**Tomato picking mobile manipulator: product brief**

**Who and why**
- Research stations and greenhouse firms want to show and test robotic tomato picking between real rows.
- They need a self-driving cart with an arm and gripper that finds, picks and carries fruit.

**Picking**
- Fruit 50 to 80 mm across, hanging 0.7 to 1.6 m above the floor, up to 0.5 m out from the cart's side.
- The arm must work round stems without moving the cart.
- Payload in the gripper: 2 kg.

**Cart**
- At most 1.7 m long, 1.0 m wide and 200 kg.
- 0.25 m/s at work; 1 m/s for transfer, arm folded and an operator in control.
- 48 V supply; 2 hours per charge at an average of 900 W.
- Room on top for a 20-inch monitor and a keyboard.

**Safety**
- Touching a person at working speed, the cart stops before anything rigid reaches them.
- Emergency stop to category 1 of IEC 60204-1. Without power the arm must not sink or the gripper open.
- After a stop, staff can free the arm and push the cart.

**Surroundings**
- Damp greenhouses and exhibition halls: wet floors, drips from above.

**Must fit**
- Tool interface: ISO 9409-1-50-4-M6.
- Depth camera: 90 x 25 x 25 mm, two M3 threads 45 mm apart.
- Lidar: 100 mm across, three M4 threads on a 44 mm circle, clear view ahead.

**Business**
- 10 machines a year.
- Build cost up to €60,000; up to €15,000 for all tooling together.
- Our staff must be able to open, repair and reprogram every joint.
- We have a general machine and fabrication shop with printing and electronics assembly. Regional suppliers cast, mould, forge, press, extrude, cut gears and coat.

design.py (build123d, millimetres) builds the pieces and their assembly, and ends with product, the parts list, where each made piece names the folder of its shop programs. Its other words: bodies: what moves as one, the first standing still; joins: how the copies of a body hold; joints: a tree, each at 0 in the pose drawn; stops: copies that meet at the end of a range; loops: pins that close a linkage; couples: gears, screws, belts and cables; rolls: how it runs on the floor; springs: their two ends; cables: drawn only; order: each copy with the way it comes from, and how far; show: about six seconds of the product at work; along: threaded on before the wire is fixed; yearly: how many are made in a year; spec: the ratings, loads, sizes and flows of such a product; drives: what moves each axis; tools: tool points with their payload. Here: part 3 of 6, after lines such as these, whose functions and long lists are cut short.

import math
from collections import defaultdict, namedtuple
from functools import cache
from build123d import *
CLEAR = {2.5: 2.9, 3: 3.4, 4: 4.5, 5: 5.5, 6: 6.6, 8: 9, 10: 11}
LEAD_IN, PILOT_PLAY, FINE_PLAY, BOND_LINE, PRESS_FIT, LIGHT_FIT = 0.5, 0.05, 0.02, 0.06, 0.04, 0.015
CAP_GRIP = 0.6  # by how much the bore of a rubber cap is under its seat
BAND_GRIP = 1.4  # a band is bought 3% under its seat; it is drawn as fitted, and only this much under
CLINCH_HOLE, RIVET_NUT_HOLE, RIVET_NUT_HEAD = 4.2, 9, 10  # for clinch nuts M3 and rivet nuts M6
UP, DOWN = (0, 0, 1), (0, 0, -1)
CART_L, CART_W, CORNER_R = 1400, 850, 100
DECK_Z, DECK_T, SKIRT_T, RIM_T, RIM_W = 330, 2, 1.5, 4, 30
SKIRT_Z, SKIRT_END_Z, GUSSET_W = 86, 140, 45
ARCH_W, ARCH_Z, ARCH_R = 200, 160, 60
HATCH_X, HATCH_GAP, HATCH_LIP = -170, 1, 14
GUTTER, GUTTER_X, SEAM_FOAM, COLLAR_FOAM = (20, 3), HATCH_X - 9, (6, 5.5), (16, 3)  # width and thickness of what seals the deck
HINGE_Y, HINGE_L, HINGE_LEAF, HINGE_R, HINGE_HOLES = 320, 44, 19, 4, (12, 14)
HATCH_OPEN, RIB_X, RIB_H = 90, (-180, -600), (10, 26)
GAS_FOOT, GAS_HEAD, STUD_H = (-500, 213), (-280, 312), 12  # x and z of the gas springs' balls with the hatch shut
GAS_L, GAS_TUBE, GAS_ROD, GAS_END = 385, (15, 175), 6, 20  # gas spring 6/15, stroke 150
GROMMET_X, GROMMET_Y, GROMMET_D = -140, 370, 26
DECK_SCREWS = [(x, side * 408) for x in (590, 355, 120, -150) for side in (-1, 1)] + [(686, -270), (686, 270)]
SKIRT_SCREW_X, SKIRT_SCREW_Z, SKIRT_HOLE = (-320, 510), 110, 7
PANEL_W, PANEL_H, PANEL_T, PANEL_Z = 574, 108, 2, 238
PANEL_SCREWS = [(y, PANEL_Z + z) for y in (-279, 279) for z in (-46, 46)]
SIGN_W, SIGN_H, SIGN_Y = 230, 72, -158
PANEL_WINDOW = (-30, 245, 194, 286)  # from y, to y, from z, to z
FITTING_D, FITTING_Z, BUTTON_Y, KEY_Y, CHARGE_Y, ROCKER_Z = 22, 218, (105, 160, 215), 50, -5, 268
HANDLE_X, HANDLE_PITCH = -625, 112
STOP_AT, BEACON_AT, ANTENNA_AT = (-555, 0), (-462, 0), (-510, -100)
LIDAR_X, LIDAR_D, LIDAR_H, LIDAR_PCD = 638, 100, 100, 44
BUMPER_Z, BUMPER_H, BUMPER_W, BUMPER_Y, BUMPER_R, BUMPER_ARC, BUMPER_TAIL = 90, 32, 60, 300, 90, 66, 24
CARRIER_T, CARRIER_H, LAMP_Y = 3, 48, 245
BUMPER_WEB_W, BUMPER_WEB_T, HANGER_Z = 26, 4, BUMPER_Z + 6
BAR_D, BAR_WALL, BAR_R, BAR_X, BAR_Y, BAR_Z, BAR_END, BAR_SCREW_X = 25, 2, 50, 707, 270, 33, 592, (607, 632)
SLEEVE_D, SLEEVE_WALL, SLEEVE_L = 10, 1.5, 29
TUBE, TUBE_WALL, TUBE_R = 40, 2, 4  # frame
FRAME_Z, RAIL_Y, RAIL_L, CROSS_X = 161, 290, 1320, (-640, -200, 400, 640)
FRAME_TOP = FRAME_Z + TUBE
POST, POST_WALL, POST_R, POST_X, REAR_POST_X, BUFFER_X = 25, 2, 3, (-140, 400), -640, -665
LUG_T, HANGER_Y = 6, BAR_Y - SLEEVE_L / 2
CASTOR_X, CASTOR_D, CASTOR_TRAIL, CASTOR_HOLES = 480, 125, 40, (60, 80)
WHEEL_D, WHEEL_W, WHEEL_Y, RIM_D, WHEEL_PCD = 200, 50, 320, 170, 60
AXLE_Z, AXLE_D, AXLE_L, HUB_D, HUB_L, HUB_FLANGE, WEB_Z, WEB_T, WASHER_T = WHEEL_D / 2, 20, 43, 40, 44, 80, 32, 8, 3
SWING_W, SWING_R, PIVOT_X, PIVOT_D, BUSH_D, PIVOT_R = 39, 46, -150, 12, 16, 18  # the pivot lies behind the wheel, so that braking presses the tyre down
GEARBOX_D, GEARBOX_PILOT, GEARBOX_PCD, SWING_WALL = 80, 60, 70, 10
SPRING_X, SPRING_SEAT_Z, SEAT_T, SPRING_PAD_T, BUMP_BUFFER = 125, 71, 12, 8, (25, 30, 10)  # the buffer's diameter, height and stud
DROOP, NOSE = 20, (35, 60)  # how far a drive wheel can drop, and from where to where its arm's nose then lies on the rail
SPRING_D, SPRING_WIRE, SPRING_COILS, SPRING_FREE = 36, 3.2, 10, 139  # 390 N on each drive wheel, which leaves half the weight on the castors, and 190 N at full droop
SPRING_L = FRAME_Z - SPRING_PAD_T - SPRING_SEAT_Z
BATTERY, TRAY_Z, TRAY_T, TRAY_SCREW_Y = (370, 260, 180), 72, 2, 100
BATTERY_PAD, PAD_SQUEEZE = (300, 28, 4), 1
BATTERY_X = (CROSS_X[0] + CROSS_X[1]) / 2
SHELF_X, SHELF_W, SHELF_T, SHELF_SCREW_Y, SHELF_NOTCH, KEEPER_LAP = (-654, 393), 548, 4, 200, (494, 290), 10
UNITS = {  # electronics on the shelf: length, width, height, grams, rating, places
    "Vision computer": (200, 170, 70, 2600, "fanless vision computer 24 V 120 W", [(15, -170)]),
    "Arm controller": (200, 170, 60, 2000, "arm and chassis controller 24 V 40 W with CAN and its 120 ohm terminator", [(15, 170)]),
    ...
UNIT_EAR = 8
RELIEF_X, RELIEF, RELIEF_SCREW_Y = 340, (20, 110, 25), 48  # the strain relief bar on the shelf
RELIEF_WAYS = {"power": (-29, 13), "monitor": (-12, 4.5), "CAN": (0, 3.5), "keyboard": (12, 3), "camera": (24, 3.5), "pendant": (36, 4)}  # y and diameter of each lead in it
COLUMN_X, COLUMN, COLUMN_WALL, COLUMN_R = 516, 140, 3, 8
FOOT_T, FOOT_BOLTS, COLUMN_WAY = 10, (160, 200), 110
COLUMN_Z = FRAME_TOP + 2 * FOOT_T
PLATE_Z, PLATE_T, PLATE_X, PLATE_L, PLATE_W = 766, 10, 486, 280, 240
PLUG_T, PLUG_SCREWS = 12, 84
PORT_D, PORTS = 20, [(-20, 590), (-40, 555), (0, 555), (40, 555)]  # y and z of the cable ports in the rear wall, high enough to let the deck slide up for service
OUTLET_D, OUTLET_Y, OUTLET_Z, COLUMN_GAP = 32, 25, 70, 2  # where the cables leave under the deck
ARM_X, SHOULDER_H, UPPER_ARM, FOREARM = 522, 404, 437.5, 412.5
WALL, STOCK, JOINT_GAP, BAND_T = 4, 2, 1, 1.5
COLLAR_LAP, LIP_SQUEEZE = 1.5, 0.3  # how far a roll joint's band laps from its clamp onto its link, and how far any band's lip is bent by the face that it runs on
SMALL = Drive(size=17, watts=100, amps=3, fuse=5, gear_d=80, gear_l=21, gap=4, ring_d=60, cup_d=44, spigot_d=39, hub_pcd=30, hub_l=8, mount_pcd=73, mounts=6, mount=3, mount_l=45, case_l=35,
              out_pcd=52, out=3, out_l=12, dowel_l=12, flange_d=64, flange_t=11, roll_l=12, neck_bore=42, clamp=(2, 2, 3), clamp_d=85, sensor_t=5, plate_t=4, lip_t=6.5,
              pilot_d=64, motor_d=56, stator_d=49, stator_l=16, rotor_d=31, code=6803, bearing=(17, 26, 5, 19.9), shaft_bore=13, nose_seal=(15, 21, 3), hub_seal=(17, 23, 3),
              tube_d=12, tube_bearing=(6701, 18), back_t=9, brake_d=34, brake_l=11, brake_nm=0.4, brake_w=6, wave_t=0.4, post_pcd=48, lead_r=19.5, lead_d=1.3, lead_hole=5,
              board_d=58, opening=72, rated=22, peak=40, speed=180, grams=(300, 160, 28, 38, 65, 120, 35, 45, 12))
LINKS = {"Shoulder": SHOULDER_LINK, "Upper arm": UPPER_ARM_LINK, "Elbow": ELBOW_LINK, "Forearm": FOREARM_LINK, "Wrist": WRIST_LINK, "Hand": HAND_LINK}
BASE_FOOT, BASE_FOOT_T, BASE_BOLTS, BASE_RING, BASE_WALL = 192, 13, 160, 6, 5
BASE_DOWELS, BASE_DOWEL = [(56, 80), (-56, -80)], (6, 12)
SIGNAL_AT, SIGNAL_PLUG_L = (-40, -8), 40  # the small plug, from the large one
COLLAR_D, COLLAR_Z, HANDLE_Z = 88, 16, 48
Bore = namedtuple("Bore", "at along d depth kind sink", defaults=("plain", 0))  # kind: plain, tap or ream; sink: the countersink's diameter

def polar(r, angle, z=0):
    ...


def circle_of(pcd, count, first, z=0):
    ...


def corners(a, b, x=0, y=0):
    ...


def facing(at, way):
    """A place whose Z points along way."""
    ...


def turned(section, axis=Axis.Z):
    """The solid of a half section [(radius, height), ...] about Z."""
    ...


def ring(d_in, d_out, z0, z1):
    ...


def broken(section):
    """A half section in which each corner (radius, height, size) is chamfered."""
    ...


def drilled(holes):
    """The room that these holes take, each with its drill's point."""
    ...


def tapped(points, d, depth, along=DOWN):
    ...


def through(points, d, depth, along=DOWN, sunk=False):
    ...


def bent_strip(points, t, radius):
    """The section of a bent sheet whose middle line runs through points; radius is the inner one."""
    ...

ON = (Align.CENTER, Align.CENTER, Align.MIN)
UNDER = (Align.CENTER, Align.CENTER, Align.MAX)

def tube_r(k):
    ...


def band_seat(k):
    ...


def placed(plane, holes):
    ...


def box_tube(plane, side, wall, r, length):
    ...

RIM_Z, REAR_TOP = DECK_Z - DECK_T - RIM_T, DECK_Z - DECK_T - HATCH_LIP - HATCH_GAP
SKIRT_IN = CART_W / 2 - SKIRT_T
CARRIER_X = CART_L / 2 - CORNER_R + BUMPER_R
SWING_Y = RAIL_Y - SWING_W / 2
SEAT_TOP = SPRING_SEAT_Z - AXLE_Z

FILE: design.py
BUMP = round(math.degrees(math.asin((SPRING_L - 2 * BUMP_BUFFER[1]) / (SPRING_X - PIVOT_X + BUMP_BUFFER[0] / 2))), 2)
REBOUND = round(math.degrees(math.asin(DROOP / -PIVOT_X)), 2)


def swing_arm_outline():
    """X is the cart's, Y is up, and the axle lies at the origin."""
    lean = math.degrees(math.asin((SWING_R - PIVOT_R) / -PIVOT_X))
    tip, low, top = SPRING_X + 24, SEAT_TOP - SEAT_T, FRAME_Z - AXLE_Z
    with BuildSketch() as outline:
        Circle(SWING_R)
        with Locations((PIVOT_X, 0)):
            Circle(PIVOT_R)
        big, small = polar(SWING_R, 90 + lean), polar(PIVOT_R, 90 + lean)
        Polygon(big[:2], (PIVOT_X + small[0], small[1]), (PIVOT_X + small[0], -small[1]), (big[0], -big[1]), align=None)
        Polygon((tip, SEAT_TOP), (SPRING_X - 24, SEAT_TOP), (0, SWING_R - 6), (0, low), (tip, low), align=None)
        with Locations(Pos(PIVOT_X, 0) * Rot(0, 0, REBOUND)):
            Polygon((-NOSE[0], top), (-NOSE[1], top), (-NOSE[1], top - 14), polar(PIVOT_R, 217)[:2], (PIVOT_R + 8, 0), align=None)
        fillet([v for v in outline.vertices() if abs(v.X - PIVOT_X) < PIVOT_R and 0 < v.Y < 2 * PIVOT_R], 12)
        fillet([v for v in outline.vertices() if v.X > tip - 1 or v.X < PIVOT_X - PIVOT_R - 1], 4)
        fillet([v for v in outline.vertices() if 5 < v.X < SPRING_X], 12)
    return outline.sketch


def swing_arm_holes():
    return through(circle_of(GEARBOX_PCD, 4, 45, SWING_W), 6, SWING_WALL + 1) + [Bore((PIVOT_X, 0, SWING_W), DOWN, BUSH_D, SWING_W + 1, "ream"), Bore((SPRING_X, SEAT_TOP, SWING_W / 2), (0, -1, 0), 6, SEAT_T + 2, "tap")]


@cache
def make_swing_arm(left):
    with BuildPart() as arm:
        extrude(swing_arm_outline(), SWING_W, dir=UP)
        Cylinder(GEARBOX_D / 2 + 1, SWING_W - SWING_WALL, align=ON, mode=Mode.SUBTRACT)
        Cylinder(GEARBOX_PILOT / 2, SWING_W, align=ON, mode=Mode.SUBTRACT)
        add(drilled(swing_arm_holes()), mode=Mode.SUBTRACT)
        if left:
            mirror(about=Plane.XY, mode=Mode.REPLACE)
    return arm.part


def pivot_bush_section():
    r, bore = (BUSH_D + 0.06) / 2, (PIVOT_D + 0.02) / 2
    return broken([(bore, 0, 0.3), (r, 0, LEAD_IN), (r, SWING_W, LEAD_IN), (bore, SWING_W, 0.3)])


@cache
def make_pivot_bush():
    with BuildPart() as bush:
        add(turned(pivot_bush_section()))
    return bush.part


PIN_SHIM = (PIVOT_D, 18, 1)  # DIN 988, under the clip; its thickness is picked at assembly, and takes up the tolerances of rail, lugs and coat
PIN_GRIP, PIN_TIP, CLIP_GROOVE = TUBE + 2 * LUG_T + PIN_SHIM[2] + 0.2, 3, (9, 1.15)  # DIN 6799


def pivot_pin_section():
    r, groove, end = (PIVOT_D - 0.06) / 2, CLIP_GROOVE[0] / 2, -PIN_GRIP - CLIP_GROOVE[1]
    return broken([(0, 3), (9, 3, LEAD_IN), (9, 0), (r, 0), (r, -PIN_GRIP), (groove, -PIN_GRIP), (groove, end), (r, end), (r, end - PIN_TIP, 1), (0, end - PIN_TIP)])


@cache
def make_pivot_pin():
    with BuildPart() as pin:
        add(turned(pivot_pin_section()))
    return pin.part


@cache
def make_bump_buffer():
    """One at each end of a spring: they centre it, and meet at the top of the wheel's travel."""
    d, height, stud = BUMP_BUFFER
    with BuildPart() as buffer:
        add(turned([(0, -stud), (2.4, -stud), (3, 0.6 - stud), (3, 0), (d / 2, 0), (d / 2, height), (0, height)]))
    return buffer.part


GEARBOX_Z = -SWING_WALL - 2.5  # from the hub's inner face
GEARBOX_HOLES = tapped(circle_of(GEARBOX_PCD, 4, 45, GEARBOX_Z), 6, 12)
AXLE_HOLES = tapped([(0, 0, AXLE_L)], 6, 16)
KEY_W, KEY_TOP, KEYWAY_TOP = 6, AXLE_D / 2 + 2.5, AXLE_D / 2 + 2.8  # DIN 6885


@cache
def make_gearmotor():
    z = GEARBOX_Z
    with BuildPart() as motor:
        add(turned([(12.53, z + 3), (GEARBOX_PILOT / 2 - 0.02, z + 3), (GEARBOX_PILOT / 2 - 0.02, z), (GEARBOX_D / 2, z), (GEARBOX_D / 2, z - 85), (0, z - 85), (0, z - 30), (12.53, z - 30)]))
        with BuildSketch(Plane.XY.offset(z - 85)):
            RectangleRounded(60, 60, 7)
        extrude(amount=-150)
        add(drilled(GEARBOX_HOLES), mode=Mode.SUBTRACT)
    return motor.part


@cache
def make_axle():
    with BuildPart() as axle:
        add(turned([(0, GEARBOX_Z - 29.9), (12.5, GEARBOX_Z - 29.9), (12.5, 0), (AXLE_D / 2, 0), (AXLE_D / 2, AXLE_L - 1), (AXLE_D / 2 - 1, AXLE_L), (0, AXLE_L)]))
        with Locations((6, 0, 5)):
            Box(KEY_TOP - 6, KEY_W - 0.04, 32, align=(Align.MIN, Align.CENTER, Align.MIN))
        add(drilled(AXLE_HOLES), mode=Mode.SUBTRACT)
    return axle.part


def wheel_hub_section():
    bore, r, face = (AXLE_D + 0.03) / 2, (HUB_D - PILOT_PLAY) / 2, WEB_Z + WEB_T
    return broken([(bore, 0, LEAD_IN), (r - 3, 0, LEAD_IN), (r - 3, WEB_Z), (HUB_FLANGE / 2, WEB_Z, LEAD_IN), (HUB_FLANGE / 2, face, LEAD_IN), (r, face), (r, HUB_L, LEAD_IN), (bore, HUB_L, LEAD_IN)])


HUB_HOLES = tapped(circle_of(WHEEL_PCD, 6, 30, WEB_Z + WEB_T), 6, WEB_T + 2)


@cache
def make_wheel_hub():
    with BuildPart() as hub:
        add(turned(wheel_hub_section()))
        Box(KEYWAY_TOP, KEY_W, HUB_L, align=(Align.MIN, Align.CENTER, Align.MIN), mode=Mode.SUBTRACT)
        add(drilled(HUB_HOLES), mode=Mode.SUBTRACT)
    return hub.part


@cache
def make_end_washer():
    with BuildPart() as washer:
        with BuildSketch():
            Circle(AXLE_D / 2 + 6)
            Circle(CLEAR[6] / 2, mode=Mode.SUBTRACT)
        extrude(amount=WASHER_T)
    return washer.part


TYRE_Z = WHEEL_Y - (SWING_Y + SWING_W - SWING_WALL - GEARBOX_Z)
RIM_HOLES = through(circle_of(WHEEL_PCD, 6, 30, WEB_Z + 2 * WEB_T), 6, WEB_T + 1)


def wheel_rim_section():
    r, inner, web, end = RIM_D / 2, RIM_D / 2 - 6, WEB_Z + WEB_T, TYRE_Z + WHEEL_W
    return broken([(HUB_D / 2, web, LEAD_IN), (inner, web), (inner, TYRE_Z, 1), (r, TYRE_Z, 1), (r, end, 1), (inner, end, 1), (inner, web + WEB_T), (HUB_D / 2, web + WEB_T, LEAD_IN)])


@cache
def make_wheel_rim():
    with BuildPart() as rim:
        add(turned(wheel_rim_section()))
        add(drilled(RIM_HOLES), mode=Mode.SUBTRACT)
    return rim.part


@cache
def make_tyre():
    with BuildPart() as tyre:
        add(ring(RIM_D, WHEEL_D, TYRE_Z, TYRE_Z + WHEEL_W))
        fillet(tyre.edges().filter_by(GeomType.CIRCLE).group_by(SortBy.RADIUS)[-1], 5)
    return tyre.part


CASTOR_H = FRAME_Z - LUG_T
CASTOR_AXLE = (-CASTOR_TRAIL, 0, CASTOR_D / 2 - CASTOR_H)


@cache
def make_castor_plate():
    with BuildPart() as plate:
        with BuildSketch():
            RectangleRounded(CASTOR_HOLES[0] + 22, CASTOR_HOLES[1] + 22, 8)
            with Locations(*corners(*CASTOR_HOLES)):
                Circle(CLEAR[8] / 2, mode=Mode.SUBTRACT)
        extrude(amount=-4)
        add(turned([(0, -4), (34, -4), (34, -12), (8, -12), (8, -22.1), (13, -22.1), (13, -25), (0, -25)]))
    return plate.part


@cache
def make_castor_fork():
    x, _, z = CASTOR_AXLE
    with BuildPart() as fork:
        add(ring(16.08, 70, -22.05, -12.05))
        for y in (-24, 21):
            with BuildSketch(Plane.XZ.offset(y)):
                Polygon((24, -21), (-24, -21), (x - 13, z - 4), (x - 5, z - 14), (x + 10, z - 10), align=None)
            extrude(amount=3)
        add(facing(CASTOR_AXLE, (0, 1, 0)) * ring(0, 12, -28, 28))
    return fork.part


@cache
def make_castor_wheel():
    r = CASTOR_D / 2
    with BuildPart() as wheel:
        add(turned([(6.04, -20.9), (14, -20.9), (14, -7), (r - 16, -7), (r - 16, -18), (r, -18), (r, 18), (r - 16, 18), (r - 16, 7), (14, 7), (14, 20.9), (6.04, 20.9)]))
        fillet(wheel.edges().filter_by(GeomType.CIRCLE).group_by(SortBy.RADIUS)[-1], 6)
    return wheel.part


# ================================================================ battery and electronics
TRAY_SCREWS = [(x, side * TRAY_SCREW_Y) for x in CROSS_X[:2] for side in (-1, 1)]
SHELF_SCREWS = [(x, side * SHELF_SCREW_Y) for x in CROSS_X[:2] for side in (-1, 1)]
STRAP_Z = TRAY_Z + BATTERY[2] + BATTERY_PAD[2] - PAD_SQUEEZE


def hat(flange_z, inset, crown_z):
    a, b = CROSS_X[:2]
    return bent_strip([(a - 16, flange_z), (a + inset, flange_z), (a + inset, crown_z), (b - inset, crown_z), (b - inset, flange_z), (b + 16, flange_z)], TRAY_T, TRAY_T)


@cache
def make_battery_tray():
    half, z = BATTERY[1] / 2 - 1, TRAY_Z - TRAY_T / 2
    with BuildPart() as tray:
        extrude(Plane.XZ * hat(FRAME_TOP + TRAY_T / 2, TUBE / 2 + 3, z), half, both=True)
        lips = [(-half - 3, z + 24), (-half - 3, z), (half + 3, z), (half + 3, z + 24)]
        extrude(Plane.YZ.offset(BATTERY_X) * bent_strip(lips, TRAY_T, TRAY_T), 140, both=True)
        with Locations(*[(x, y, FRAME_TOP) for x, y in TRAY_SCREWS]):
            Cylinder(CLEAR[6] / 2, TRAY_T, align=ON, mode=Mode.SUBTRACT)
    return tray.part


@cache
def make_battery_strap():
    inset = (CROSS_X[1] - CROSS_X[0] - BATTERY[0]) / 2 - 1.5
    with BuildPart() as strap:
        extrude(Plane.XZ * hat(FRAME_TOP + 1.5 * TRAY_T, inset, STRAP_Z + TRAY_T / 2), 15, both=True)
        with Locations(*[(x, 0, FRAME_TOP + TRAY_T) for x in CROSS_X[:2]]):
            Cylinder(CLEAR[6] / 2, TRAY_T, align=ON, mode=Mode.SUBTRACT)
    return strap.part


@cache
def make_battery_pad():
    with BuildPart() as pad:
        Box(*BATTERY_PAD, align=ON)
    return pad.part

@cache
def make_battery():
    with BuildPart() as battery:
        Box(*BATTERY, align=ON)
        fillet(battery.edges(), 4)
        with Locations(*[(BATTERY[0] / 2 - 30, y, BATTERY[2]) for y in (-30, 30)]):
            Cylinder(9, 10, align=ON)
    return battery.part


def unit_screws(name):
    length, places = UNITS[name][0], UNITS[name][5]
    return [(x + side * (length / 2 + UNIT_EAR), y) for x, y in places for side in (-1, 1)]


RELIEF_SCREWS = [(RELIEF_X, side * RELIEF_SCREW_Y) for side in (-1, 1)]
SHELF_HOLES = tapped([(x, y, SHELF_T) for points in (*map(unit_screws, UNITS), RELIEF_SCREWS) for x, y in points], 4, SHELF_T + 2)
SHELF_WAYS = [(155, -200), (155, 200), (155, -45), (155, 45)]  # for the wheels' motor cables and brake cables


@cache
def make_shelf():
    """Lies on three cross tubes, with a wing on each side of the battery."""
    with BuildPart() as shelf:
        with BuildSketch():
            with Locations((sum(SHELF_X) / 2, 0)):
                RectangleRounded(SHELF_X[1] - SHELF_X[0], SHELF_W, 8)
            with Locations((SHELF_X[0], 0)):
                RectangleRounded(2 * SHELF_NOTCH[0], SHELF_NOTCH[1], 8, mode=Mode.SUBTRACT)
            with Locations(*SHELF_SCREWS):
                Circle(CLEAR[6] / 2 + 0.7, mode=Mode.SUBTRACT)
            with Locations(*SHELF_WAYS):
                Circle(GROMMET_D / 2, mode=Mode.SUBTRACT)
        extrude(amount=SHELF_T)
        add(drilled(SHELF_HOLES), mode=Mode.SUBTRACT)
    return shelf.part


@cache
def make_shelf_keeper():
    """A hook over the shelf's front edge. X is the cart's, Y is up from the frame."""
    x, slot = SHELF_X[1] + 1.5, SHELF_T + 0.4
    with BuildPart() as keeper:
        with BuildSketch():
            Polygon((x, 0), (x + 20, 0), (x + 20, 6), (x + 10, 14), (x - KEEPER_LAP - 4, 14), (x - KEEPER_LAP - 4, slot + 2), (x - KEEPER_LAP, slot), (x, slot), align=None)
        extrude(amount=LUG_T)
    return keeper.part


@cache
def make_unit(name):
    """A bought box of electronics with two ears, cooling grooves and a row of terminals on top."""
    length, width, height = UNITS[name][:3]
    with BuildPart() as unit:
        Box(length, width, height - 6, align=ON)
        Box(length + 4 * UNIT_EAR, width - 10, 2, align=ON)
        with Locations((0, 0, height - 6)):
            Box(length - 10, 16, 6, align=ON)
            with Locations(*[(0, side * y) for side in (-1, 1) for y in range(16, width // 2 - 4, 12)]):
                Box(length, 5, 4, align=UNDER, mode=Mode.SUBTRACT)
        with Locations(*[(side * (length / 2 + UNIT_EAR), 0) for side in (-1, 1)]):
            Cylinder(CLEAR[4] / 2, 2, align=ON, mode=Mode.SUBTRACT)
    return unit.part


@cache
def make_relief_bar():
    """Its two screws draw it shut on the leads that come in through the column. Its halves and their rubber inserts are drawn as one."""
    with BuildPart() as bar:
        Box(*RELIEF, align=ON)
        with BuildSketch(Plane.YZ):
            for y, d in RELIEF_WAYS.values():
                with Locations((y, RELIEF[2] / 2)):
                    Circle(d / 2)
        extrude(amount=RELIEF[0], both=True, mode=Mode.SUBTRACT)
        with Locations(*[(0, side * RELIEF_SCREW_Y) for side in (-1, 1)]):
            Hole(CLEAR[4] / 2)
    return bar.part


# ================================================================ body shell
def plan(inset, x0, x1):
    """The cart's plan, inset from the outside, between x0 and x1."""
    with BuildSketch() as outline:
        RectangleRounded(CART_L - 2 * inset, CART_W - 2 * inset, CORNER_R - inset)
        with Locations(((x0 + x1) / 2, 0)):
            Rectangle(x1 - x0, CART_W + 10, mode=Mode.INTERSECT)
    return outline.sketch


PANEL = Plane((CART_L / 2, 0, 0), (0, 1, 0), (1, 0, 0))


def skirt_holes(side):
    return placed(PANEL, [Bore((y, z, 0), DOWN, CLINCH_HOLE, SKIRT_T + 1) for y, z in PANEL_SCREWS if y * side > 0])


@cache
def make_skirt(side):
    x, y = (CART_L - SKIRT_T) / 2, side * (CART_W - SKIRT_T) / 2
    with BuildPart() as skirt:
        extrude(Plane.XY.offset(SKIRT_Z) * bent_strip([(-x, 0), (-x, y), (x, y), (x, 0)], SKIRT_T, CORNER_R - SKIRT_T), DECK_Z - DECK_T - SKIRT_Z, dir=UP)
        with BuildSketch(Plane.XZ):
            with Locations((0, ARCH_Z)):
                RectangleRounded(ARCH_W, 2 * ARCH_Z, ARCH_R, align=(Align.CENTER, Align.MAX))
            with Locations((-CART_L / 2, SKIRT_END_Z), (CART_L / 2, SKIRT_END_Z)):
                Rectangle(2 * CORNER_R + 4, SKIRT_END_Z, align=(Align.CENTER, Align.MAX))
            with Locations((HATCH_X, REAR_TOP)):
                Rectangle(CART_L, 30, align=(Align.MAX, Align.MIN))
            with Locations(*[(x, SKIRT_SCREW_Z) for x in SKIRT_SCREW_X]):
                Circle(SKIRT_HOLE / 2)
        extrude(amount=CART_W, both=True, mode=Mode.SUBTRACT)
        with BuildSketch(PANEL):
            y0, y1, z0, z1 = PANEL_WINDOW
            with Locations(((y0 + y1) / 2, (z0 + z1) / 2)):
                RectangleRounded(y1 - y0, z1 - z0, 5)
        extrude(amount=-5, mode=Mode.SUBTRACT)
        add(drilled(skirt_holes(side)), mode=Mode.SUBTRACT)
    return skirt.part


@cache
def make_skirt_gusset():
    """Closes the skirt's lower corner behind a bumper. X is inward, Y is up."""
    with BuildPart() as gusset:
        with BuildSketch():
            Polygon((0, SKIRT_Z), (4, SKIRT_Z), (GUSSET_W, SKIRT_END_Z - 4), (GUSSET_W, SKIRT_END_Z), (0, SKIRT_END_Z), align=None)
        extrude(amount=SKIRT_T)
    return gusset.part


def hinge_screws(way):
    return [(HATCH_X + way * HINGE_HOLES[0], side * HINGE_Y + u * HINGE_HOLES[1]) for side in (-1, 1) for u in (-1, 1)]


GROMMETS = [(GROMMET_X, side * GROMMET_Y) for side in (-1, 1)]
FRONT_RIM_HOLES = tapped([(x, y, RIM_T) for x, y in DECK_SCREWS], 4, RIM_T + 2) + tapped([(x, y, RIM_T) for x, y in hinge_screws(1)], 3, RIM_T + 2)


@cache
def make_front_rim():
    with BuildPart() as rim:
        with BuildSketch():
            add(plan(SKIRT_T, HATCH_X + 2, CART_L))
            add(plan(SKIRT_T + RIM_W, POST_X[0] + 28, POST_X[1] - 15), mode=Mode.SUBTRACT)
            add(plan(SKIRT_T + RIM_W, POST_X[1] + 15, CART_L), mode=Mode.SUBTRACT)
            with Locations(*GROMMETS):
                Circle(GROMMET_D / 2 + 5, mode=Mode.SUBTRACT)
        extrude(amount=RIM_T)
        add(drilled(FRONT_RIM_HOLES), mode=Mode.SUBTRACT)
    return rim.part


GUTTER_L = 2 * (SKIRT_IN - 3)


@cache
def make_gutter():
    """Lies under the hatch's seam and carries its foam strip; what runs in between strip and rim drains at the ends, outside the electrics."""
    with BuildPart() as gutter:
        Box(GUTTER[0], GUTTER_L, GUTTER[1], align=(Align.MIN, Align.CENTER, Align.MIN))
    return gutter.part


@cache
def make_seam_strip():
    with BuildPart() as strip:
        Box(SEAM_FOAM[0], GUTTER_L, SEAM_FOAM[1], align=(Align.MIN, Align.CENTER, Align.MIN))
    return strip.part


@cache
def make_column_collar():
    """Under the deck, it closes the gap round the column."""
    with BuildPart() as collar:
        with BuildSketch():
            RectangleRounded(COLUMN + 2 * COLLAR_FOAM[0], COLUMN + 2 * COLLAR_FOAM[0], COLUMN_R)
            RectangleRounded(COLUMN - 1, COLUMN - 1, COLUMN_R - 0.5, mode=Mode.SUBTRACT)
        extrude(amount=COLLAR_FOAM[1])
    return collar.part


@cache
def make_rear_rim():
    with BuildPart() as rim:
        with BuildSketch():
            add(plan(SKIRT_T, -CART_L, HATCH_X - 25))
            add(plan(SKIRT_T + RIM_W, REAR_POST_X + 15, 0), mode=Mode.SUBTRACT)
        extrude(amount=RIM_T)
    return rim.part


@cache
def make_deck():
    with BuildPart() as deck:
        with BuildSketch():
            add(plan(0, HATCH_X + HATCH_GAP / 2, CART_L))
            with Locations((COLUMN_X, 0)):
                RectangleRounded(COLUMN + 2 * COLUMN_GAP, COLUMN + 2 * COLUMN_GAP, COLUMN_R + COLUMN_GAP, mode=Mode.SUBTRACT)
            for d, points in ((CLEAR[4], DECK_SCREWS), (CLEAR[3], hinge_screws(1)), (GROMMET_D, GROMMETS), (CLINCH_HOLE, CLIP_SCREWS), (CLEAR[4], [(LIDAR_X + x, y) for x, y, _ in circle_of(LIDAR_PCD, 3, 0)])):
                with Locations(*points):
                    Circle(d / 2, mode=Mode.SUBTRACT)
        extrude(amount=DECK_T)
    return deck.part


HATCH_HOLES = [Bore((x, y, DECK_T), DOWN, CLINCH_HOLE, DECK_T + 1) for x, y in hinge_screws(-1)]
ANTENNA_WAY, ANTENNA_HOLE = (ANTENNA_AT[0] + 45, ANTENNA_AT[1] + 35), 8


@cache
def make_hatch():
    with BuildPart() as hatch:
        with BuildSketch():
            add(plan(0, -CART_L, HATCH_X - HATCH_GAP / 2))
            for d, points in ((FITTING_D + 0.4, [STOP_AT, BEACON_AT]), (CLEAR[4], [(HANDLE_X, side * HANDLE_PITCH / 2) for side in (-1, 1)]), (ANTENNA_HOLE, [ANTENNA_WAY])):
                with Locations(*points):
                    Circle(d / 2, mode=Mode.SUBTRACT)
        extrude(amount=DECK_T)
        add(drilled(HATCH_HOLES), mode=Mode.SUBTRACT)
    return hatch.part


@cache
def make_hatch_lip():
    x, y, front = (SKIRT_T - CART_L) / 2, (CART_W - SKIRT_T) / 2, HATCH_X - HATCH_GAP
    with BuildPart() as lip:
        extrude(bent_strip([(front, -y), (x, -y), (x, y), (front, y)], SKIRT_T, CORNER_R - SKIRT_T), HATCH_LIP, dir=UP)
    return lip.part


LEAF_T, LEAF_ROOT = 2.5, 8.4


@cache
def make_hinge_leaf(way):
    """Half of a hinge about Y: 1 is the deck's, with the pin; -1 the hatch's."""
    third, along = HINGE_L / 6, facing((0, 0, 0), (0, 1, 0))
    with BuildPart() as leaf:
        with Locations((way * (HINGE_LEAF + LEAF_ROOT) / 2, 0, -HINGE_R)):
            Box(HINGE_LEAF - LEAF_ROOT, HINGE_L, LEAF_T, align=ON)
        for y0, y1 in [(-3 * third, -third), (third, 3 * third)] if way > 0 else [(0.1 - third, third - 0.1)]:
            add(along * ring(0, 2 * HINGE_R, y0, y1))
            with Locations((way * LEAF_ROOT / 2, (y0 + y1) / 2, -HINGE_R)):
                Box(LEAF_ROOT, y1 - y0, LEAF_T, align=ON)
        add(along * ring(0, 4, -third - 1, third + 1), mode=Mode.ADD if way > 0 else Mode.SUBTRACT)
        add(drilled(through([(way * HINGE_HOLES[0], u * HINGE_HOLES[1], LEAF_T - HINGE_R) for u in (-1, 1)], 3, LEAF_T, sunk=True)), mode=Mode.SUBTRACT)
    return leaf.part


RIB_HOLES, GAS_LUG_HOLES = (tapped([(*at, LUG_T)], 6, LUG_T + 2) for at in (GAS_HEAD, GAS_FOOT))


@cache
def make_hatch_rib():
    """Stiffens the hatch from its hinge, and takes a gas spring. X is the cart's, Y is up."""
    top, x = DECK_Z - DECK_T, GAS_HEAD[0]
    with BuildPart() as rib:
        with BuildSketch() as outline:
            Polygon((RIB_X[0], top), (RIB_X[1], top), (RIB_X[1], top - RIB_H[0]), (x - 20, top - RIB_H[1]), (x + 20, top - RIB_H[1]), (RIB_X[0], top - RIB_H[0]), align=None)
            fillet([v for v in outline.vertices() if v.Y < top - 1], 4)
        extrude(amount=LUG_T)
        add(drilled(RIB_HOLES), mode=Mode.SUBTRACT)
    return rib.part


@cache
def make_gas_lug():
    with BuildPart() as lug:
        with BuildSketch():
            with Locations((GAS_FOOT[0], GAS_FOOT[1] + 12)):
                RectangleRounded(30, 54, 6, align=(Align.CENTER, Align.MAX))
        extrude(amount=LUG_T)
        add(drilled(GAS_LUG_HOLES), mode=Mode.SUBTRACT)
    return lug.part


GAS_SHUT, BALL_D = math.dist(GAS_FOOT, GAS_HEAD), 10
GLAND_L = 12


@cache
def make_gas_spring(tube):
    """The tube or the rod, along Z from the lower ball, as they stand with the hatch shut."""
    r, rod, z = GAS_TUBE[0] / 2, GAS_ROD / 2, GAS_SHUT if tube else 0
    top, piston = GAS_SHUT - GAS_END, GAS_L - GAS_END - GAS_TUBE[1] + GLAND_L
    low = top - GAS_TUBE[1]
    with BuildPart() as part:
        if tube:
            add(turned([(rod + 0.03, low), (r, low), (r, top), (4, top), (4, z - 6), (0, z - 6), (0, top - 3), (r - 1.47, top - 3), (r - 1.47, low + GLAND_L), (rod + 0.03, low + GLAND_L)]))
        else:
            add(turned([(0, 6), (4, 6), (4, GAS_END), (rod, GAS_END), (rod, piston), (r - 1.5, piston), (r - 1.5, piston + 6), (0, piston + 6)]))
        with Locations((0, 0, z)):
            Cylinder(8, 8.4, rotation=(0, 90, 0))
            Sphere(BALL_D / 2 + 0.03, mode=Mode.SUBTRACT)
    return part.part


@cache
def make_ball_stud():
    with BuildPart() as stud:
        add(turned([(0, -LUG_T), (2.5, -LUG_T), (3, 0.5 - LUG_T), (3, 0), (2.5, 3), (2.5, STUD_H), (0, STUD_H)]))
        with BuildSketch():
            RegularPolygon(5, 6, major_radius=False)
        extrude(amount=3)
        with Locations((0, 0, STUD_H)):
            Sphere(BALL_D / 2)
    return stud.part


HANDLE_HOLES = tapped([(0, side * HANDLE_PITCH / 2, 0) for side in (-1, 1)], 4, 8, UP)


@cache
def make_hatch_handle():
    y = HANDLE_PITCH / 2
    with BuildPart() as handle:
        with BuildLine(Plane.YZ):
            FilletPolyline((-y, 0), (-y, 22), (y, 22), (y, 0), radius=9)
        with BuildSketch(Plane.XY):
            with Locations((0, -y)):
                Circle(5)
        sweep()
        add(drilled(HANDLE_HOLES), mode=Mode.SUBTRACT)
    return handle.part


@cache
def make_grommet(hole, sheet, bore):
    r = hole / 2
    with BuildPart() as grommet:
        add(turned([(bore / 2, 1.5), (r + 1.5, 1.5), (r + 3, 0), (r, 0), (r, -sheet), (r + 1, -sheet), (r - 0.5, -sheet - 2), (bore / 2, -sheet - 2)]))
    return grommet.part


FITTINGS = {"Isolator": [(CHARGE_Y, ROCKER_Z)], "Charging socket": [(CHARGE_Y, FITTING_Z)], "Key switch": [(KEY_Y, FITTING_Z)], "Push button": [(y, FITTING_Z) for y in BUTTON_Y]}


@cache
def make_front_panel():
    with BuildPart() as panel:
        with BuildSketch():
            with Locations((0, PANEL_Z)):
                RectangleRounded(PANEL_W, PANEL_H, 2)
            with Locations(*PANEL_SCREWS):
                Circle(CLEAR[3] / 2, mode=Mode.SUBTRACT)
            with Locations(*[p for points in FITTINGS.values() for p in points]):
                Circle(FITTING_D / 2 + 0.2, mode=Mode.SUBTRACT)
        extrude(amount=PANEL_T)
    return panel.part


@cache
def make_sign_plate():
    with BuildPart() as sign:
        with BuildSketch():
            RectangleRounded(SIGN_W, SIGN_H, 3)
        extrude(amount=PANEL_T)
    return sign.part


FITTING_DEPTH = 30
FITTING_HEADS = {  # 22 mm panel fittings, IEC 60947-5-1: the outline of each head
    "Push button": [(14, 0), (14, 2), (12, 3.5), (9.5, 3.5), (9.5, 5), (0, 5)],
    "Key switch": [(13, 0), (13, 2), (10, 5), (7, 5), (7, 6), (0, 6)],
    "Isolator": [(17, 0), (17, 5), (14, 8), (0, 8)],
    "Charging socket": [(20, 0), (20, 4), (14, 4), (14, 17), (0, 17)],
    "Stop button": [(15, 0), (15, 4), (9, 4), (9, 8), (21, 8), (21, 13), (16, 18), (0, 20)],
    "Beacon": [(27, 0), (27, 10), (25, 12), (25, 72), (22, 76), (0, 76)],
}


@cache
def make_fitting(name):
    with BuildPart() as fitting:
        add(turned([(0, -FITTING_DEPTH), (9.5, -FITTING_DEPTH), (9.5, -12), (FITTING_D / 2, -12), (FITTING_D / 2, 0), *FITTING_HEADS[name]]))
        if name == "Isolator":
            with Locations((0, 0, 8)):
                Box(26, 7, 9, align=ON)
    return fitting.part


@cache
def make_socket_cap():
    with BuildPart() as cap:
        add(turned([(14 - CAP_GRIP / 2, 9), (20, 9), (20, 20), (18, 22), (0, 22), (0, 17), (14 - CAP_GRIP / 2, 17)]))
    return cap.part


@cache
def make_antenna():
    with BuildPart() as antenna:
        add(turned([(0, 4), (13, 4), (13, 0), (15, 0), (15, 6), (5, 14), (3, 38), (1.2, 40), (1.2, 76), (2.2, 77), (2.2, 82), (0, 82)]))
    return antenna.part


@cache
def make_antenna_magnet():
    with BuildPart() as magnet:
        Cylinder(13, 4, align=ON)
    return magnet.part


LIDAR_HOLES = tapped(circle_of(LIDAR_PCD, 3, 0), 4, 8, UP)
LIDAR_WINDOW = (20, 82)


@cache
def make_lidar_base():
    with BuildPart() as base:
        Cylinder(LIDAR_D / 2, LIDAR_WINDOW[0], align=ON)
        add(drilled(LIDAR_HOLES), mode=Mode.SUBTRACT)
    return base.part


@cache
def make_lidar_window():
    with BuildPart() as window:
        add(ring(0, LIDAR_D - 2, *LIDAR_WINDOW))
    return window.part


@cache
def make_lidar_cap():
    with BuildPart() as cap:
        add(ring(0, LIDAR_D, LIDAR_WINDOW[1], LIDAR_H - 4))
        fillet(cap.edges().sort_by(Axis.Z)[-1], 5)
    return cap.part


# ================================================================ pedestal
SEAT_HOLES = tapped([(x, y, FOOT_T) for x, y in corners(*FOOT_BOLTS)], 10, FOOT_T + 3)
COLUMN_L = PLATE_Z - PLATE_T - COLUMN_Z
COLUMN_HOLES = [Bore((-COLUMN / 2, y, z - COLUMN_Z), (1, 0, 0), PORT_D, COLUMN_WALL + 1) for y, z in PORTS] + [Bore((-COLUMN / 2, side * OUTLET_Y, OUTLET_Z), (1, 0, 0), OUTLET_D, COLUMN_WALL + 1) for side in (-1, 1)]
PLUG_HOLES = tapped([(x, y, PLUG_T) for x, y in corners(PLUG_SCREWS, PLUG_SCREWS)], 8, PLUG_T + 3)
TOP_PLATE_HOLES = (through([(x, y, PLATE_T) for x, y in corners(PLUG_SCREWS, PLUG_SCREWS, COLUMN_X - PLATE_X)], 8, PLATE_T + 1, sunk=True)
                   + tapped([(x, y, PLATE_T) for x, y in corners(BASE_BOLTS, BASE_BOLTS, ARM_X - PLATE_X)], 10, PLATE_T + 3)
                   + [Bore((ARM_X - PLATE_X + x, y, PLATE_T), DOWN, BASE_DOWEL[0], PLATE_T + 1, "ream") for x, y in BASE_DOWELS])


@cache
def make_pedestal_seat():
    with BuildPart() as seat:
        with BuildSketch():
            RectangleRounded(CROSS_X[3] - CROSS_X[2] + 10, FOOT_BOLTS[1] + 40, 10)
            Circle(COLUMN_WAY / 2, mode=Mode.SUBTRACT)
        extrude(amount=FOOT_T)
        add(drilled(SEAT_HOLES), mode=Mode.SUBTRACT)
    return seat.part


@cache
def make_pedestal_foot():
    with BuildPart() as foot:
        with BuildSketch():
            RectangleRounded(FOOT_BOLTS[0] + 34, FOOT_BOLTS[1] + 34, 10)
            Circle(COLUMN_WAY / 2, mode=Mode.SUBTRACT)
            with Locations(*corners(*FOOT_BOLTS)):
                Circle(CLEAR[10] / 2, mode=Mode.SUBTRACT)
        extrude(amount=FOOT_T)
    return foot.part


@cache
def make_column():
    with BuildPart() as column:
        add(box_tube(Plane.XY, COLUMN, COLUMN_WALL, COLUMN_R, COLUMN_L))
        add(drilled(COLUMN_HOLES), mode=Mode.SUBTRACT)
    return column.part


@cache
def make_column_plug():
    with BuildPart() as plug:
        with BuildSketch():
            RectangleRounded(COLUMN - 2 * COLUMN_WALL, COLUMN - 2 * COLUMN_WALL, COLUMN_R - COLUMN_WALL + 1)
            Circle(32, mode=Mode.SUBTRACT)
        extrude(amount=PLUG_T)
        add(drilled(PLUG_HOLES), mode=Mode.SUBTRACT)
    return plug.part


@cache
def make_top_plate():
    with BuildPart() as plate:
        with BuildSketch():
            RectangleRounded(PLATE_L, PLATE_W, 6)
            with Locations(*corners(PLATE_L - 34, PLATE_W - 30)):
                Circle(5, mode=Mode.SUBTRACT)
        extrude(amount=PLATE_T)
        add(drilled(TOP_PLATE_HOLES), mode=Mode.SUBTRACT)
    return plate.part


PLUG_KNEE = Pos(0, 0, 12) * Rot(20, 0, 0)
ARM_PLUG_L = 78


@cache
def make_arm_plug():
    with BuildPart() as plug:
        add(turned([(0, -9), (10, -9), (10, 0), (13.5, 0), (13.5, 4), (12.5, 4), (12.5, 18), (0, 18)]))
        add(PLUG_KNEE * turned([(0, 0), (10, 0), (10, 14), (12, 14), (12, 32), (10, 34), (10, 58), (7.5, ARM_PLUG_L), (0, ARM_PLUG_L)]))
    return plug.part


@cache
def make_signal_plug():
    with BuildPart() as plug:
        add(turned([(0, -9), (6, -9), (6, 0), (8.5, 0), (8.5, 4), (7.5, 4), (7.5, 18), (6, 18), (6, 32), (3.5, SIGNAL_PLUG_L), (0, SIGNAL_PLUG_L)]))
    return plug.part


# ================================================================ what lies on the deck
MONITOR, MONITOR_Z, MONITOR_TILT, STAND_D, STAND_H = (450, 18, 275), 68, 10, 190, 12
SCREEN_PLACE = Pos(0, -12, MONITOR_Z) * Rot(-MONITOR_TILT, 0, 0)
MONITOR_AT = Pos(413, -197, DECK_Z) * Rot(0, 0, -46)
CLIP_T, CLIP_W, CLIP_SCREW_R = 2, 15, STAND_D / 2 + 10
MONITOR_CLIPS = [MONITOR_AT * Rot(0, 0, angle) for angle in (50, 210, 290)]  # where a driver passes the screen, and the nuts pass the rim under the deck
CLIP_SCREWS = [tuple((at * Pos(CLIP_SCREW_R, 0, 0)).position)[:2] for at in MONITOR_CLIPS]


@cache
def make_monitor():
    with BuildPart() as monitor:
        Cylinder(STAND_D / 2, STAND_H, align=ON)
        chamfer(monitor.edges().sort_by(Axis.Z)[-1], 3)
        with Locations((0, 28, 10)):
            Box(56, 16, 170, align=ON)
        with Locations(SCREEN_PLACE):
            Box(*MONITOR, align=ON)
            with Locations((0, 16, 30)):
                Box(260, 20, 140, align=ON)
            with Locations((0, -MONITOR[1] / 2, 16)):
                Box(MONITOR[0] - 12, 2, MONITOR[2] - 22, align=ON, mode=Mode.SUBTRACT)
    return monitor.part


@cache
def make_screen():
    with BuildPart() as screen:
        with Locations(SCREEN_PLACE * Pos(0, 0.5 - MONITOR[1] / 2, 16)):
            Box(MONITOR[0] - 12, 1, MONITOR[2] - 22, align=ON)
    return screen.part


@cache
def make_monitor_clip():
    """Holds the foot of the monitor's stand by its rim. X points away from the stand's middle."""
    r, t = STAND_D / 2, CLIP_T
    riser = r + 0.5 + t / 2
    with BuildPart() as clip:
        extrude(Plane.XZ * bent_strip([(r - 9, STAND_H + t / 2), (riser, STAND_H + t / 2), (riser, t / 2), (r + 16, t / 2)], t, t), CLIP_W / 2, both=True)
        with Locations((CLIP_SCREW_R, 0, 0)):
            Cylinder(CLEAR[3] / 2, t, align=ON, mode=Mode.SUBTRACT)
    return clip.part


KEYBOARD, KEY, TAPE = (438, 128, 11), 19, (100, 20, 3)


@cache
def make_keyboard_tape():
    """Its two halves, one glued to the deck and one to the keyboard, are drawn as one."""
    with BuildPart() as tape:
        Box(*TAPE, align=ON)
    return tape.part


@cache
def make_keyboard():
    blocks = [(-KEYBOARD[0] / 2 + 15, 15, range(6)), (85, 3, (3, 4, 5)), (85, 3, (0,)), (147, 4, range(5))]
    with BuildPart() as keyboard:
        with BuildSketch():
            RectangleRounded(*KEYBOARD[:2], 8)
        extrude(amount=KEYBOARD[2])
        with Locations(*[(x + KEY * column, KEY * (row - 2.5), KEYBOARD[2]) for x, columns, rows in blocks for column in range(columns) for row in rows]):
            Box(KEY - 4, KEY - 4, 4, align=ON)
    return keyboard.part


@cache
def make_mouse():
    with BuildPart() as mouse:
        for z, length, width in ((0, 100, 54), (10, 108, 60), (22, 94, 54), (32, 50, 30)):
            with BuildSketch(Plane.XY.offset(z)):
                Ellipse(length / 2, width / 2)
        loft()
        with Locations((30, 0, 23)):
            Cylinder(9, 6, rotation=(90, 0, 0))
    return mouse.part


@cache
def make_phone(length, width):
    with BuildPart() as phone:
        with BuildSketch():
            RectangleRounded(length, width, 10)
        extrude(amount=9)
        fillet(phone.edges().filter_by(Plane.XY), 2)
    return phone.part


PENDANT_R, PENDANT_L = 28, 255


@cache
def make_pendant():
    with BuildPart() as pendant:
        add(turned([(0, 0), (PENDANT_R - 3, 0), (PENDANT_R, 4), (PENDANT_R, 36), (21, 52), (21, 130), (18, 130), (18, 152), (PENDANT_R - 6, 152), (PENDANT_R - 6, 176), (10, 190), (5, PENDANT_L), (0, PENDANT_L)]))
        with Locations((0, 0, 164)):
            Box(2 * PENDANT_R, 24, 22)
    return pendant.part


@cache
def make_pendant_collar():
    with BuildPart() as collar:
        add(turned([(0, 0), (24, 0), (23, -7), (0, -7)]))
    return collar.part


@cache
def make_pendant_button():
    with BuildPart() as button:
        add(turned([(0, -7), (9, -7), (9, -12), (15, -12), (15, -20), (11, -24), (0, -25)]))
    return button.part


BANDS = [(2 * band_seat(k), 2 * (tube_r(k) if k.odd else k.r), k.band + COLLAR_LAP * k.odd + JOINT_GAP) for k in LINKS.values()] + [(SMALL.clamp_d, COLLAR_D, SMALL.band + COLLAR_LAP + JOINT_GAP)]  # seat, outside, width


@cache
def make_band(n):
    """Seals a joint: its greased lip runs on the milled end face of the link that houses the drive, z = 0. The lip is drawn as free."""
    seat, d, width = BANDS[n]
    r, bore, root = d / 2, (seat - BAND_GRIP) / 2, JOINT_GAP - 0.1
    if n % 2:
        lip = [(bore, root), (r - 0.9, root), (r + 0.3, -LIP_SQUEEZE), (r + 0.8, 0.1), (r, root)]
    else:
        lip = [(bore, root), (seat / 2 - 1.3, 0.2), (seat / 2 - 0.9, -LIP_SQUEEZE), (seat / 2, JOINT_GAP / 2), (r, JOINT_GAP / 2)]
    with BuildPart() as band:
        add(turned([*lip, (r, width), (bore, width)]))
    return band.part


@cache
def make_suspension_spring():
    with BuildPart() as spring:  # the room that its coils take
        add(ring(SPRING_D - 2 * SPRING_WIRE, SPRING_D, 0, SPRING_L))
    return spring.part


@cache
def make_buffer():
    with BuildPart() as buffer:
        Cone(10, 8, HATCH_LIP + HATCH_GAP, align=ON)
    return buffer.part


# ================================================================ where each copy stands, what holds it, and in which order it is fitted
# Every screw without a lock nut goes in with medium thread locker.
places, bodies, screw_kinds, dowel_kinds = defaultdict(list), defaultdict(list), {}, {}
joins, order, joints, loops, couples, drives, stops, springs, wheels = ([] for _ in range(9))
WORLD = Location()
SCREW_NAMES = {"ISO4762": "Cap screw", "ISO7380": "Button screw", "ISO10642": "Sunk screw", "ISO4026": "Set screw"}


def spot(frame, point=(0, 0, 0)):
    return [round(v, 3) for v in (frame * Pos(*point)).position]


def way(frame, direction=UP):
    return [round(b - a, 6) for a, b in zip(frame.position, (frame * Pos(*direction)).position)]


def fit(name, body, *where):
    """Notes copies of a piece at these places, and gives their names."""
    places[name] += where
    names = [f"{name}-{len(places[name]) - len(where) + k + 1}" for k in range(len(where))]
    bodies[body] += names
    return names


def put(steps, copies, direction=None, travel=60):
    steps.append({"put": copies, **({"from": list(direction), "travel": travel} if direction else {})})
    return copies


def group(name):
    """The steps of what is built aside."""
    order.append({"group": name, "steps": []})
    return order[-1]["steps"]


def join(kind, these, those):
    joins.extend([a, b, kind] for a in these for b in those)


def screw(steps, standard, d, length, body, frame, points, out=UP):
    name = f"{SCREW_NAMES[standard]} M{d}x{length}"
    screw_kinds[name] = f"{standard} M{d}x{length}"
    return put(steps, fit(name, body, *[frame * facing(p, out) for p in points]), way(frame, out), length + 5)


def at_height(points, z):
    return [(x, y, z) for x, y in points]


def hinge(name, on, moves, frame, **more):
    joints.append({"name": name, "type": "hinge", "on": on, "moves": moves, "at": spot(frame), "axis": way(frame), **more})


def upright(x, y, z):
    """A place for a plate drawn with X along the cart and Y up; its Z points to the cart's right."""
    return Plane((x, y, z), (1, 0, 0), (0, -1, 0)).location


def beside_rail(side):
    return upright(0, side * (RAIL_Y + TUBE / 2 + LUG_T / 2) + LUG_T / 2, 0)


def press_in(steps, name, body, frames, into, travel=15):
    copies = put(steps, fit(name, body, *frames), way(frames[0]), travel)
    join("press", copies, into)
    return copies


def dowel(steps, d, length, body, frames, into):
    """m6 in H7, both drawn at size."""
    dowel_kinds[f"Dowel {d}x{length}"] = f"ISO2338 {d}x{length}"
    return press_in(steps, f"Dowel {d}x{length}", body, frames, into, length + 5)


SIDES, ENDS, BOTH = {"right": -1, "left": 1}, (WORLD, Rot(0, 0, 180)), (-1, 1)

# ---------------------------------------------------------------- frame, MIG welded
rails = fit("Rail", "cart", *[Pos(0, s * RAIL_Y, FRAME_Z + TUBE / 2) for s in BOTH])
cross_tubes = fit("Cross tube", "cart", *[Pos(x, 0, FRAME_Z + TUBE / 2) for x in CROSS_X])
put(order, rails[:1])
put(order, cross_tubes, (0, 1, 0))
put(order, rails[1:], (0, 1, 0))
join("weld", rails, cross_tubes)
for rail, s in zip(rails, BOTH):
    y = s * RAIL_Y
    below = fit("Castor pad", "cart", *[Pos(u * CASTOR_X, y, CASTOR_H) for u in BOTH]) + fit("Spring pad", "cart", Pos(SPRING_X, y, FRAME_Z - SPRING_PAD_T))
    below += fit("Pivot lug", "cart", upright(PIVOT_X, y - TUBE / 2, AXLE_Z), upright(PIVOT_X, y + TUBE / 2 + LUG_T, AXLE_Z))
    above = fit("Post", "cart", *[Pos(x, y, FRAME_TOP) for x in POST_X]) + fit("Rear post", "cart", Pos(REAR_POST_X, y, FRAME_TOP))
    above += fit("Skirt bracket", "cart", *[Pos(x, 0, 0) * Rot(0, 0, 90 - 90 * s) for x in SKIRT_SCREW_X])
    above += fit("Gas spring lug", "cart", beside_rail(s))
    join("weld", [rail], put(order, below, DOWN) + put(order, above, UP, 130))
SEAT_X = (CROSS_X[2] + CROSS_X[3]) / 2
join("weld", put(order, fit("Pedestal seat", "cart", Pos(SEAT_X, 0, FRAME_TOP)), UP), cross_tubes[2:])
join("weld", put(order, fit("Shelf keeper", "cart", *[upright(0, s * (SHELF_W / 2 - 30) + LUG_T / 2, FRAME_TOP) for s in BOTH]), UP), cross_tubes[2:3])
carriers = []
for end, name, tube in zip(ENDS, ("Front hanger", "Rear hanger"), (cross_tubes[3], cross_tubes[0])):
    hangers = put(order, fit(name, "cart", end * upright(0, HANGER_Y, 0), end * upright(0, LUG_T - HANGER_Y, 0)), DOWN)
    web = put(order, fit("Bumper web", "cart", end * Pos(0, 0, HANGER_Z - BUMPER_WEB_T)), DOWN)
    carriers += put(order, fit("Bumper carrier", "cart", end), way(end, (1, 0, 0)), 120)
    join("weld", hangers, [tube, carriers[-1], *web])
    join("weld", web, carriers[-1:])
for tube, x in zip(cross_tubes, CROSS_X[:2]):
    nuts = fit("Rivet nut M6", "cart", *[Pos(*p, FRAME_TOP) for p in TRAY_SCREWS + SHELF_SCREWS if p[0] == x])
    join("stake", put(order, nuts, UP, 20), [tube])
for end, carrier in zip(ENDS, carriers):
    join("glue", put(order, fit("Safety edge", "cart", end), way(end, (1, 0, 0)), 120), [carrier])
join("glue", put(order, fit("Lamp", "cart", *[Pos(CARRIER_X, s * LAMP_Y, BUMPER_Z + BUMPER_H + 1) for s in BOTH]), (1, 0, 0)), carriers[:1])
steps = group("guard")
bar = put(steps, fit("Guard bar", "cart", Pos(0, 0, BAR_Z)))
for s in BOTH:
    join("weld", put(steps, fit("Bar sleeve", "cart", *[facing((x, s * HANGER_Y, BAR_Z), (0, s, 0)) for x in BAR_SCREW_X]), (0, s, 0), 35), bar)
put(order, ["@guard"], (1, 0, 0), 150)
for s in BOTH:
    screw(order, "ISO4762", 6, 35, "cart", WORLD, [(x, s * (HANGER_Y + SLEEVE_L), BAR_Z) for x in BAR_SCREW_X], (0, s, 0))

# ---------------------------------------------------------------- castors and sprung drive wheels
for end, u in (("front", 1), ("rear", -1)):
    for side, s in SIDES.items():
        name, top = f"{end} {side} castor", Pos(u * CASTOR_X, s * RAIL_Y, CASTOR_H)
        axle = top * facing(CASTOR_AXLE, (0, 1, 0))
        wheel = fit("Castor wheel", name + " wheel", axle)
        put(order, fit("Castor plate", "cart", top) + fit("Castor fork", name, top) + wheel, DOWN)
        screw(order, "ISO4762", 8, 20, "cart", top, at_height(corners(*CASTOR_HOLES), -4), DOWN)
        nuts = fit("Lock nut M8", "cart", *[top * Pos(x, y, LUG_T) for x, y in corners(*CASTOR_HOLES)])
        put(order, nuts[:2], UP, 200)
        order.append({"put": nuts[2:], "path": [[0, 0, 12], [45, 0, 0], [0, 0, 200]]})
        hinge(name, "cart", name, top)
        hinge(name + " wheel", name, name + " wheel", axle)
        wheels.append([name + " wheel", wheel[0]])

for (side, s), rail in zip(SIDES.items(), rails):
    swing, wheel, out = f"{side} swing arm", f"{side} wheel", (0, s, 0)
    hub = Plane((0, s * (WHEEL_Y - TYRE_Z), AXLE_Z), (1, 0, 0), out).location
    steps = group(f"{side} drive")
    arm = put(steps, fit(f"Swing arm {side}", swing, upright(0, s * SWING_Y, AXLE_Z)))
    join("press", put(steps, fit("Pivot bush", swing, facing((PIVOT_X, s * SWING_Y, AXLE_Z), out)), out), arm)
    motor = put(steps, fit("Gearmotor", swing, hub) + fit("Gearmotor axle", wheel, hub), (0, -s, 0), 110)
    screw(steps, "ISO4762", 6, 20, swing, hub, circle_of(GEARBOX_PCD, 4, 45, GEARBOX_Z + SWING_WALL))
    seat = (SPRING_X, s * RAIL_Y, SPRING_SEAT_Z)
    buffers = put(steps, fit("Bump buffer", swing, Pos(*seat)), UP, 15) + put(order, fit("Bump buffer", "cart", facing((*seat[:2], FRAME_Z - SPRING_PAD_T), DOWN)), DOWN, 15)
    spring = put(order, fit("Suspension spring", "cart", Pos(*seat)), DOWN)
    put(order, [f"@{side} drive"], DOWN, 150)
    pin = facing((PIVOT_X, s * (RAIL_Y + TUBE / 2 + LUG_T), AXLE_Z), out)
    put(order, fit("Pivot pin", "cart", pin), out, 70)
    put(order, fit("Pin shim", "cart", pin * Pos(0, 0, -TUBE - 2 * LUG_T - PIN_SHIM[2])), (0, -s, 0), 10)
    clip = Plane(spot(pin, (0, 0, -PIN_GRIP - CLIP_GROOVE[1])), UP, out).location
    join("snap", put(order, fit("E-clip", "cart", clip), DOWN, 25), [f"Pivot pin-{len(places['Pivot pin'])}"])
    put(order, fit("Wheel hub", wheel, hub), out)
    put(order, fit("End washer", wheel, hub * Pos(0, 0, HUB_L)), out)
    screw(order, "ISO4762", 6, 16, wheel, hub, [(0, 0, HUB_L + WASHER_T)])
    steps = group(wheel)
    rim = put(steps, fit("Wheel rim", wheel, hub))
    tyre = put(steps, fit("Tyre", wheel, hub), out)
    join("glue", rim, tyre)
    put(order, ["@" + wheel], out)
    screw(order, "ISO4762", 6, 16, wheel, hub, [h.at for h in RIM_HOLES])
    hinge(swing, "cart", swing, facing((PIVOT_X, s * RAIL_Y, AXLE_Z), (0, -1, 0)), range=[-REBOUND, BUMP])
    hinge(wheel, swing, wheel, facing(spot(hub), (0, 1, 0)))
    stops += [{"joint": swing, "at": BUMP, "between": buffers}, {"joint": swing, "at": -REBOUND, "between": [arm[0], rail]}]
    springs.append({"copy": spring[0], "from": [swing, list(seat)], "to": ["cart", [*seat[:2], SPRING_SEAT_Z + SPRING_L]]})
    drives.append({"joint": wheel, "by": motor, "rated": 24, "peak": 40, "speed": 570, "brake": True})
    wheels.append([wheel, tyre[0]])

# ---------------------------------------------------------------- battery, electronics, pedestal
put(order, fit("Battery tray", "cart", WORLD), UP, 150)
put(order, fit("Battery", "cart", Pos(BATTERY_X, 0, TRAY_Z)), UP, 150)
for side, s in SIDES.items():
    steps = group(f"{side} strap")
    strap = put(steps, fit("Battery strap", "cart", Pos(0, s * TRAY_SCREW_Y, 0)))
    join("glue", put(steps, fit("Battery pad", "cart", Pos(BATTERY_X, s * TRAY_SCREW_Y, STRAP_Z - BATTERY_PAD[2])), DOWN), strap)
    put(order, [f"@{side} strap"], UP)
screw(order, "ISO4762", 6, 16, "cart", WORLD, at_height(TRAY_SCREWS, FRAME_TOP + 2 * TRAY_T))
SHELF_TOP = FRAME_TOP + SHELF_T
shelf = fit("Shelf", "cart", Pos(0, 0, FRAME_TOP))
order.append({"put": shelf, "path": [[-KEEPER_LAP - 5, 0, 0], [0, 0, 140]]})
screw(order, "ISO4762", 6, 16, "cart", WORLD, at_height(SHELF_SCREWS, SHELF_TOP))
join("snap", put(order, fit("Shelf grommet", "cart", *[Pos(x, y, SHELF_TOP) for x, y in SHELF_WAYS]), UP), shelf)
for name, unit in UNITS.items():
    put(order, fit(name, "cart", *[Pos(x, y, SHELF_TOP) for x, y in unit[5]]), UP, 130)
    screw(order, "ISO4762", 4, 6, "cart", WORLD, at_height(unit_screws(name), SHELF_TOP + 2))
put(order, fit("Strain relief bar", "cart", Pos(RELIEF_X, 0, SHELF_TOP)), UP)
screw(order, "ISO4762", 4, 30, "cart", WORLD, at_height(RELIEF_SCREWS, SHELF_TOP + RELIEF[2]))

steps = group("pedestal")  # MIG welded
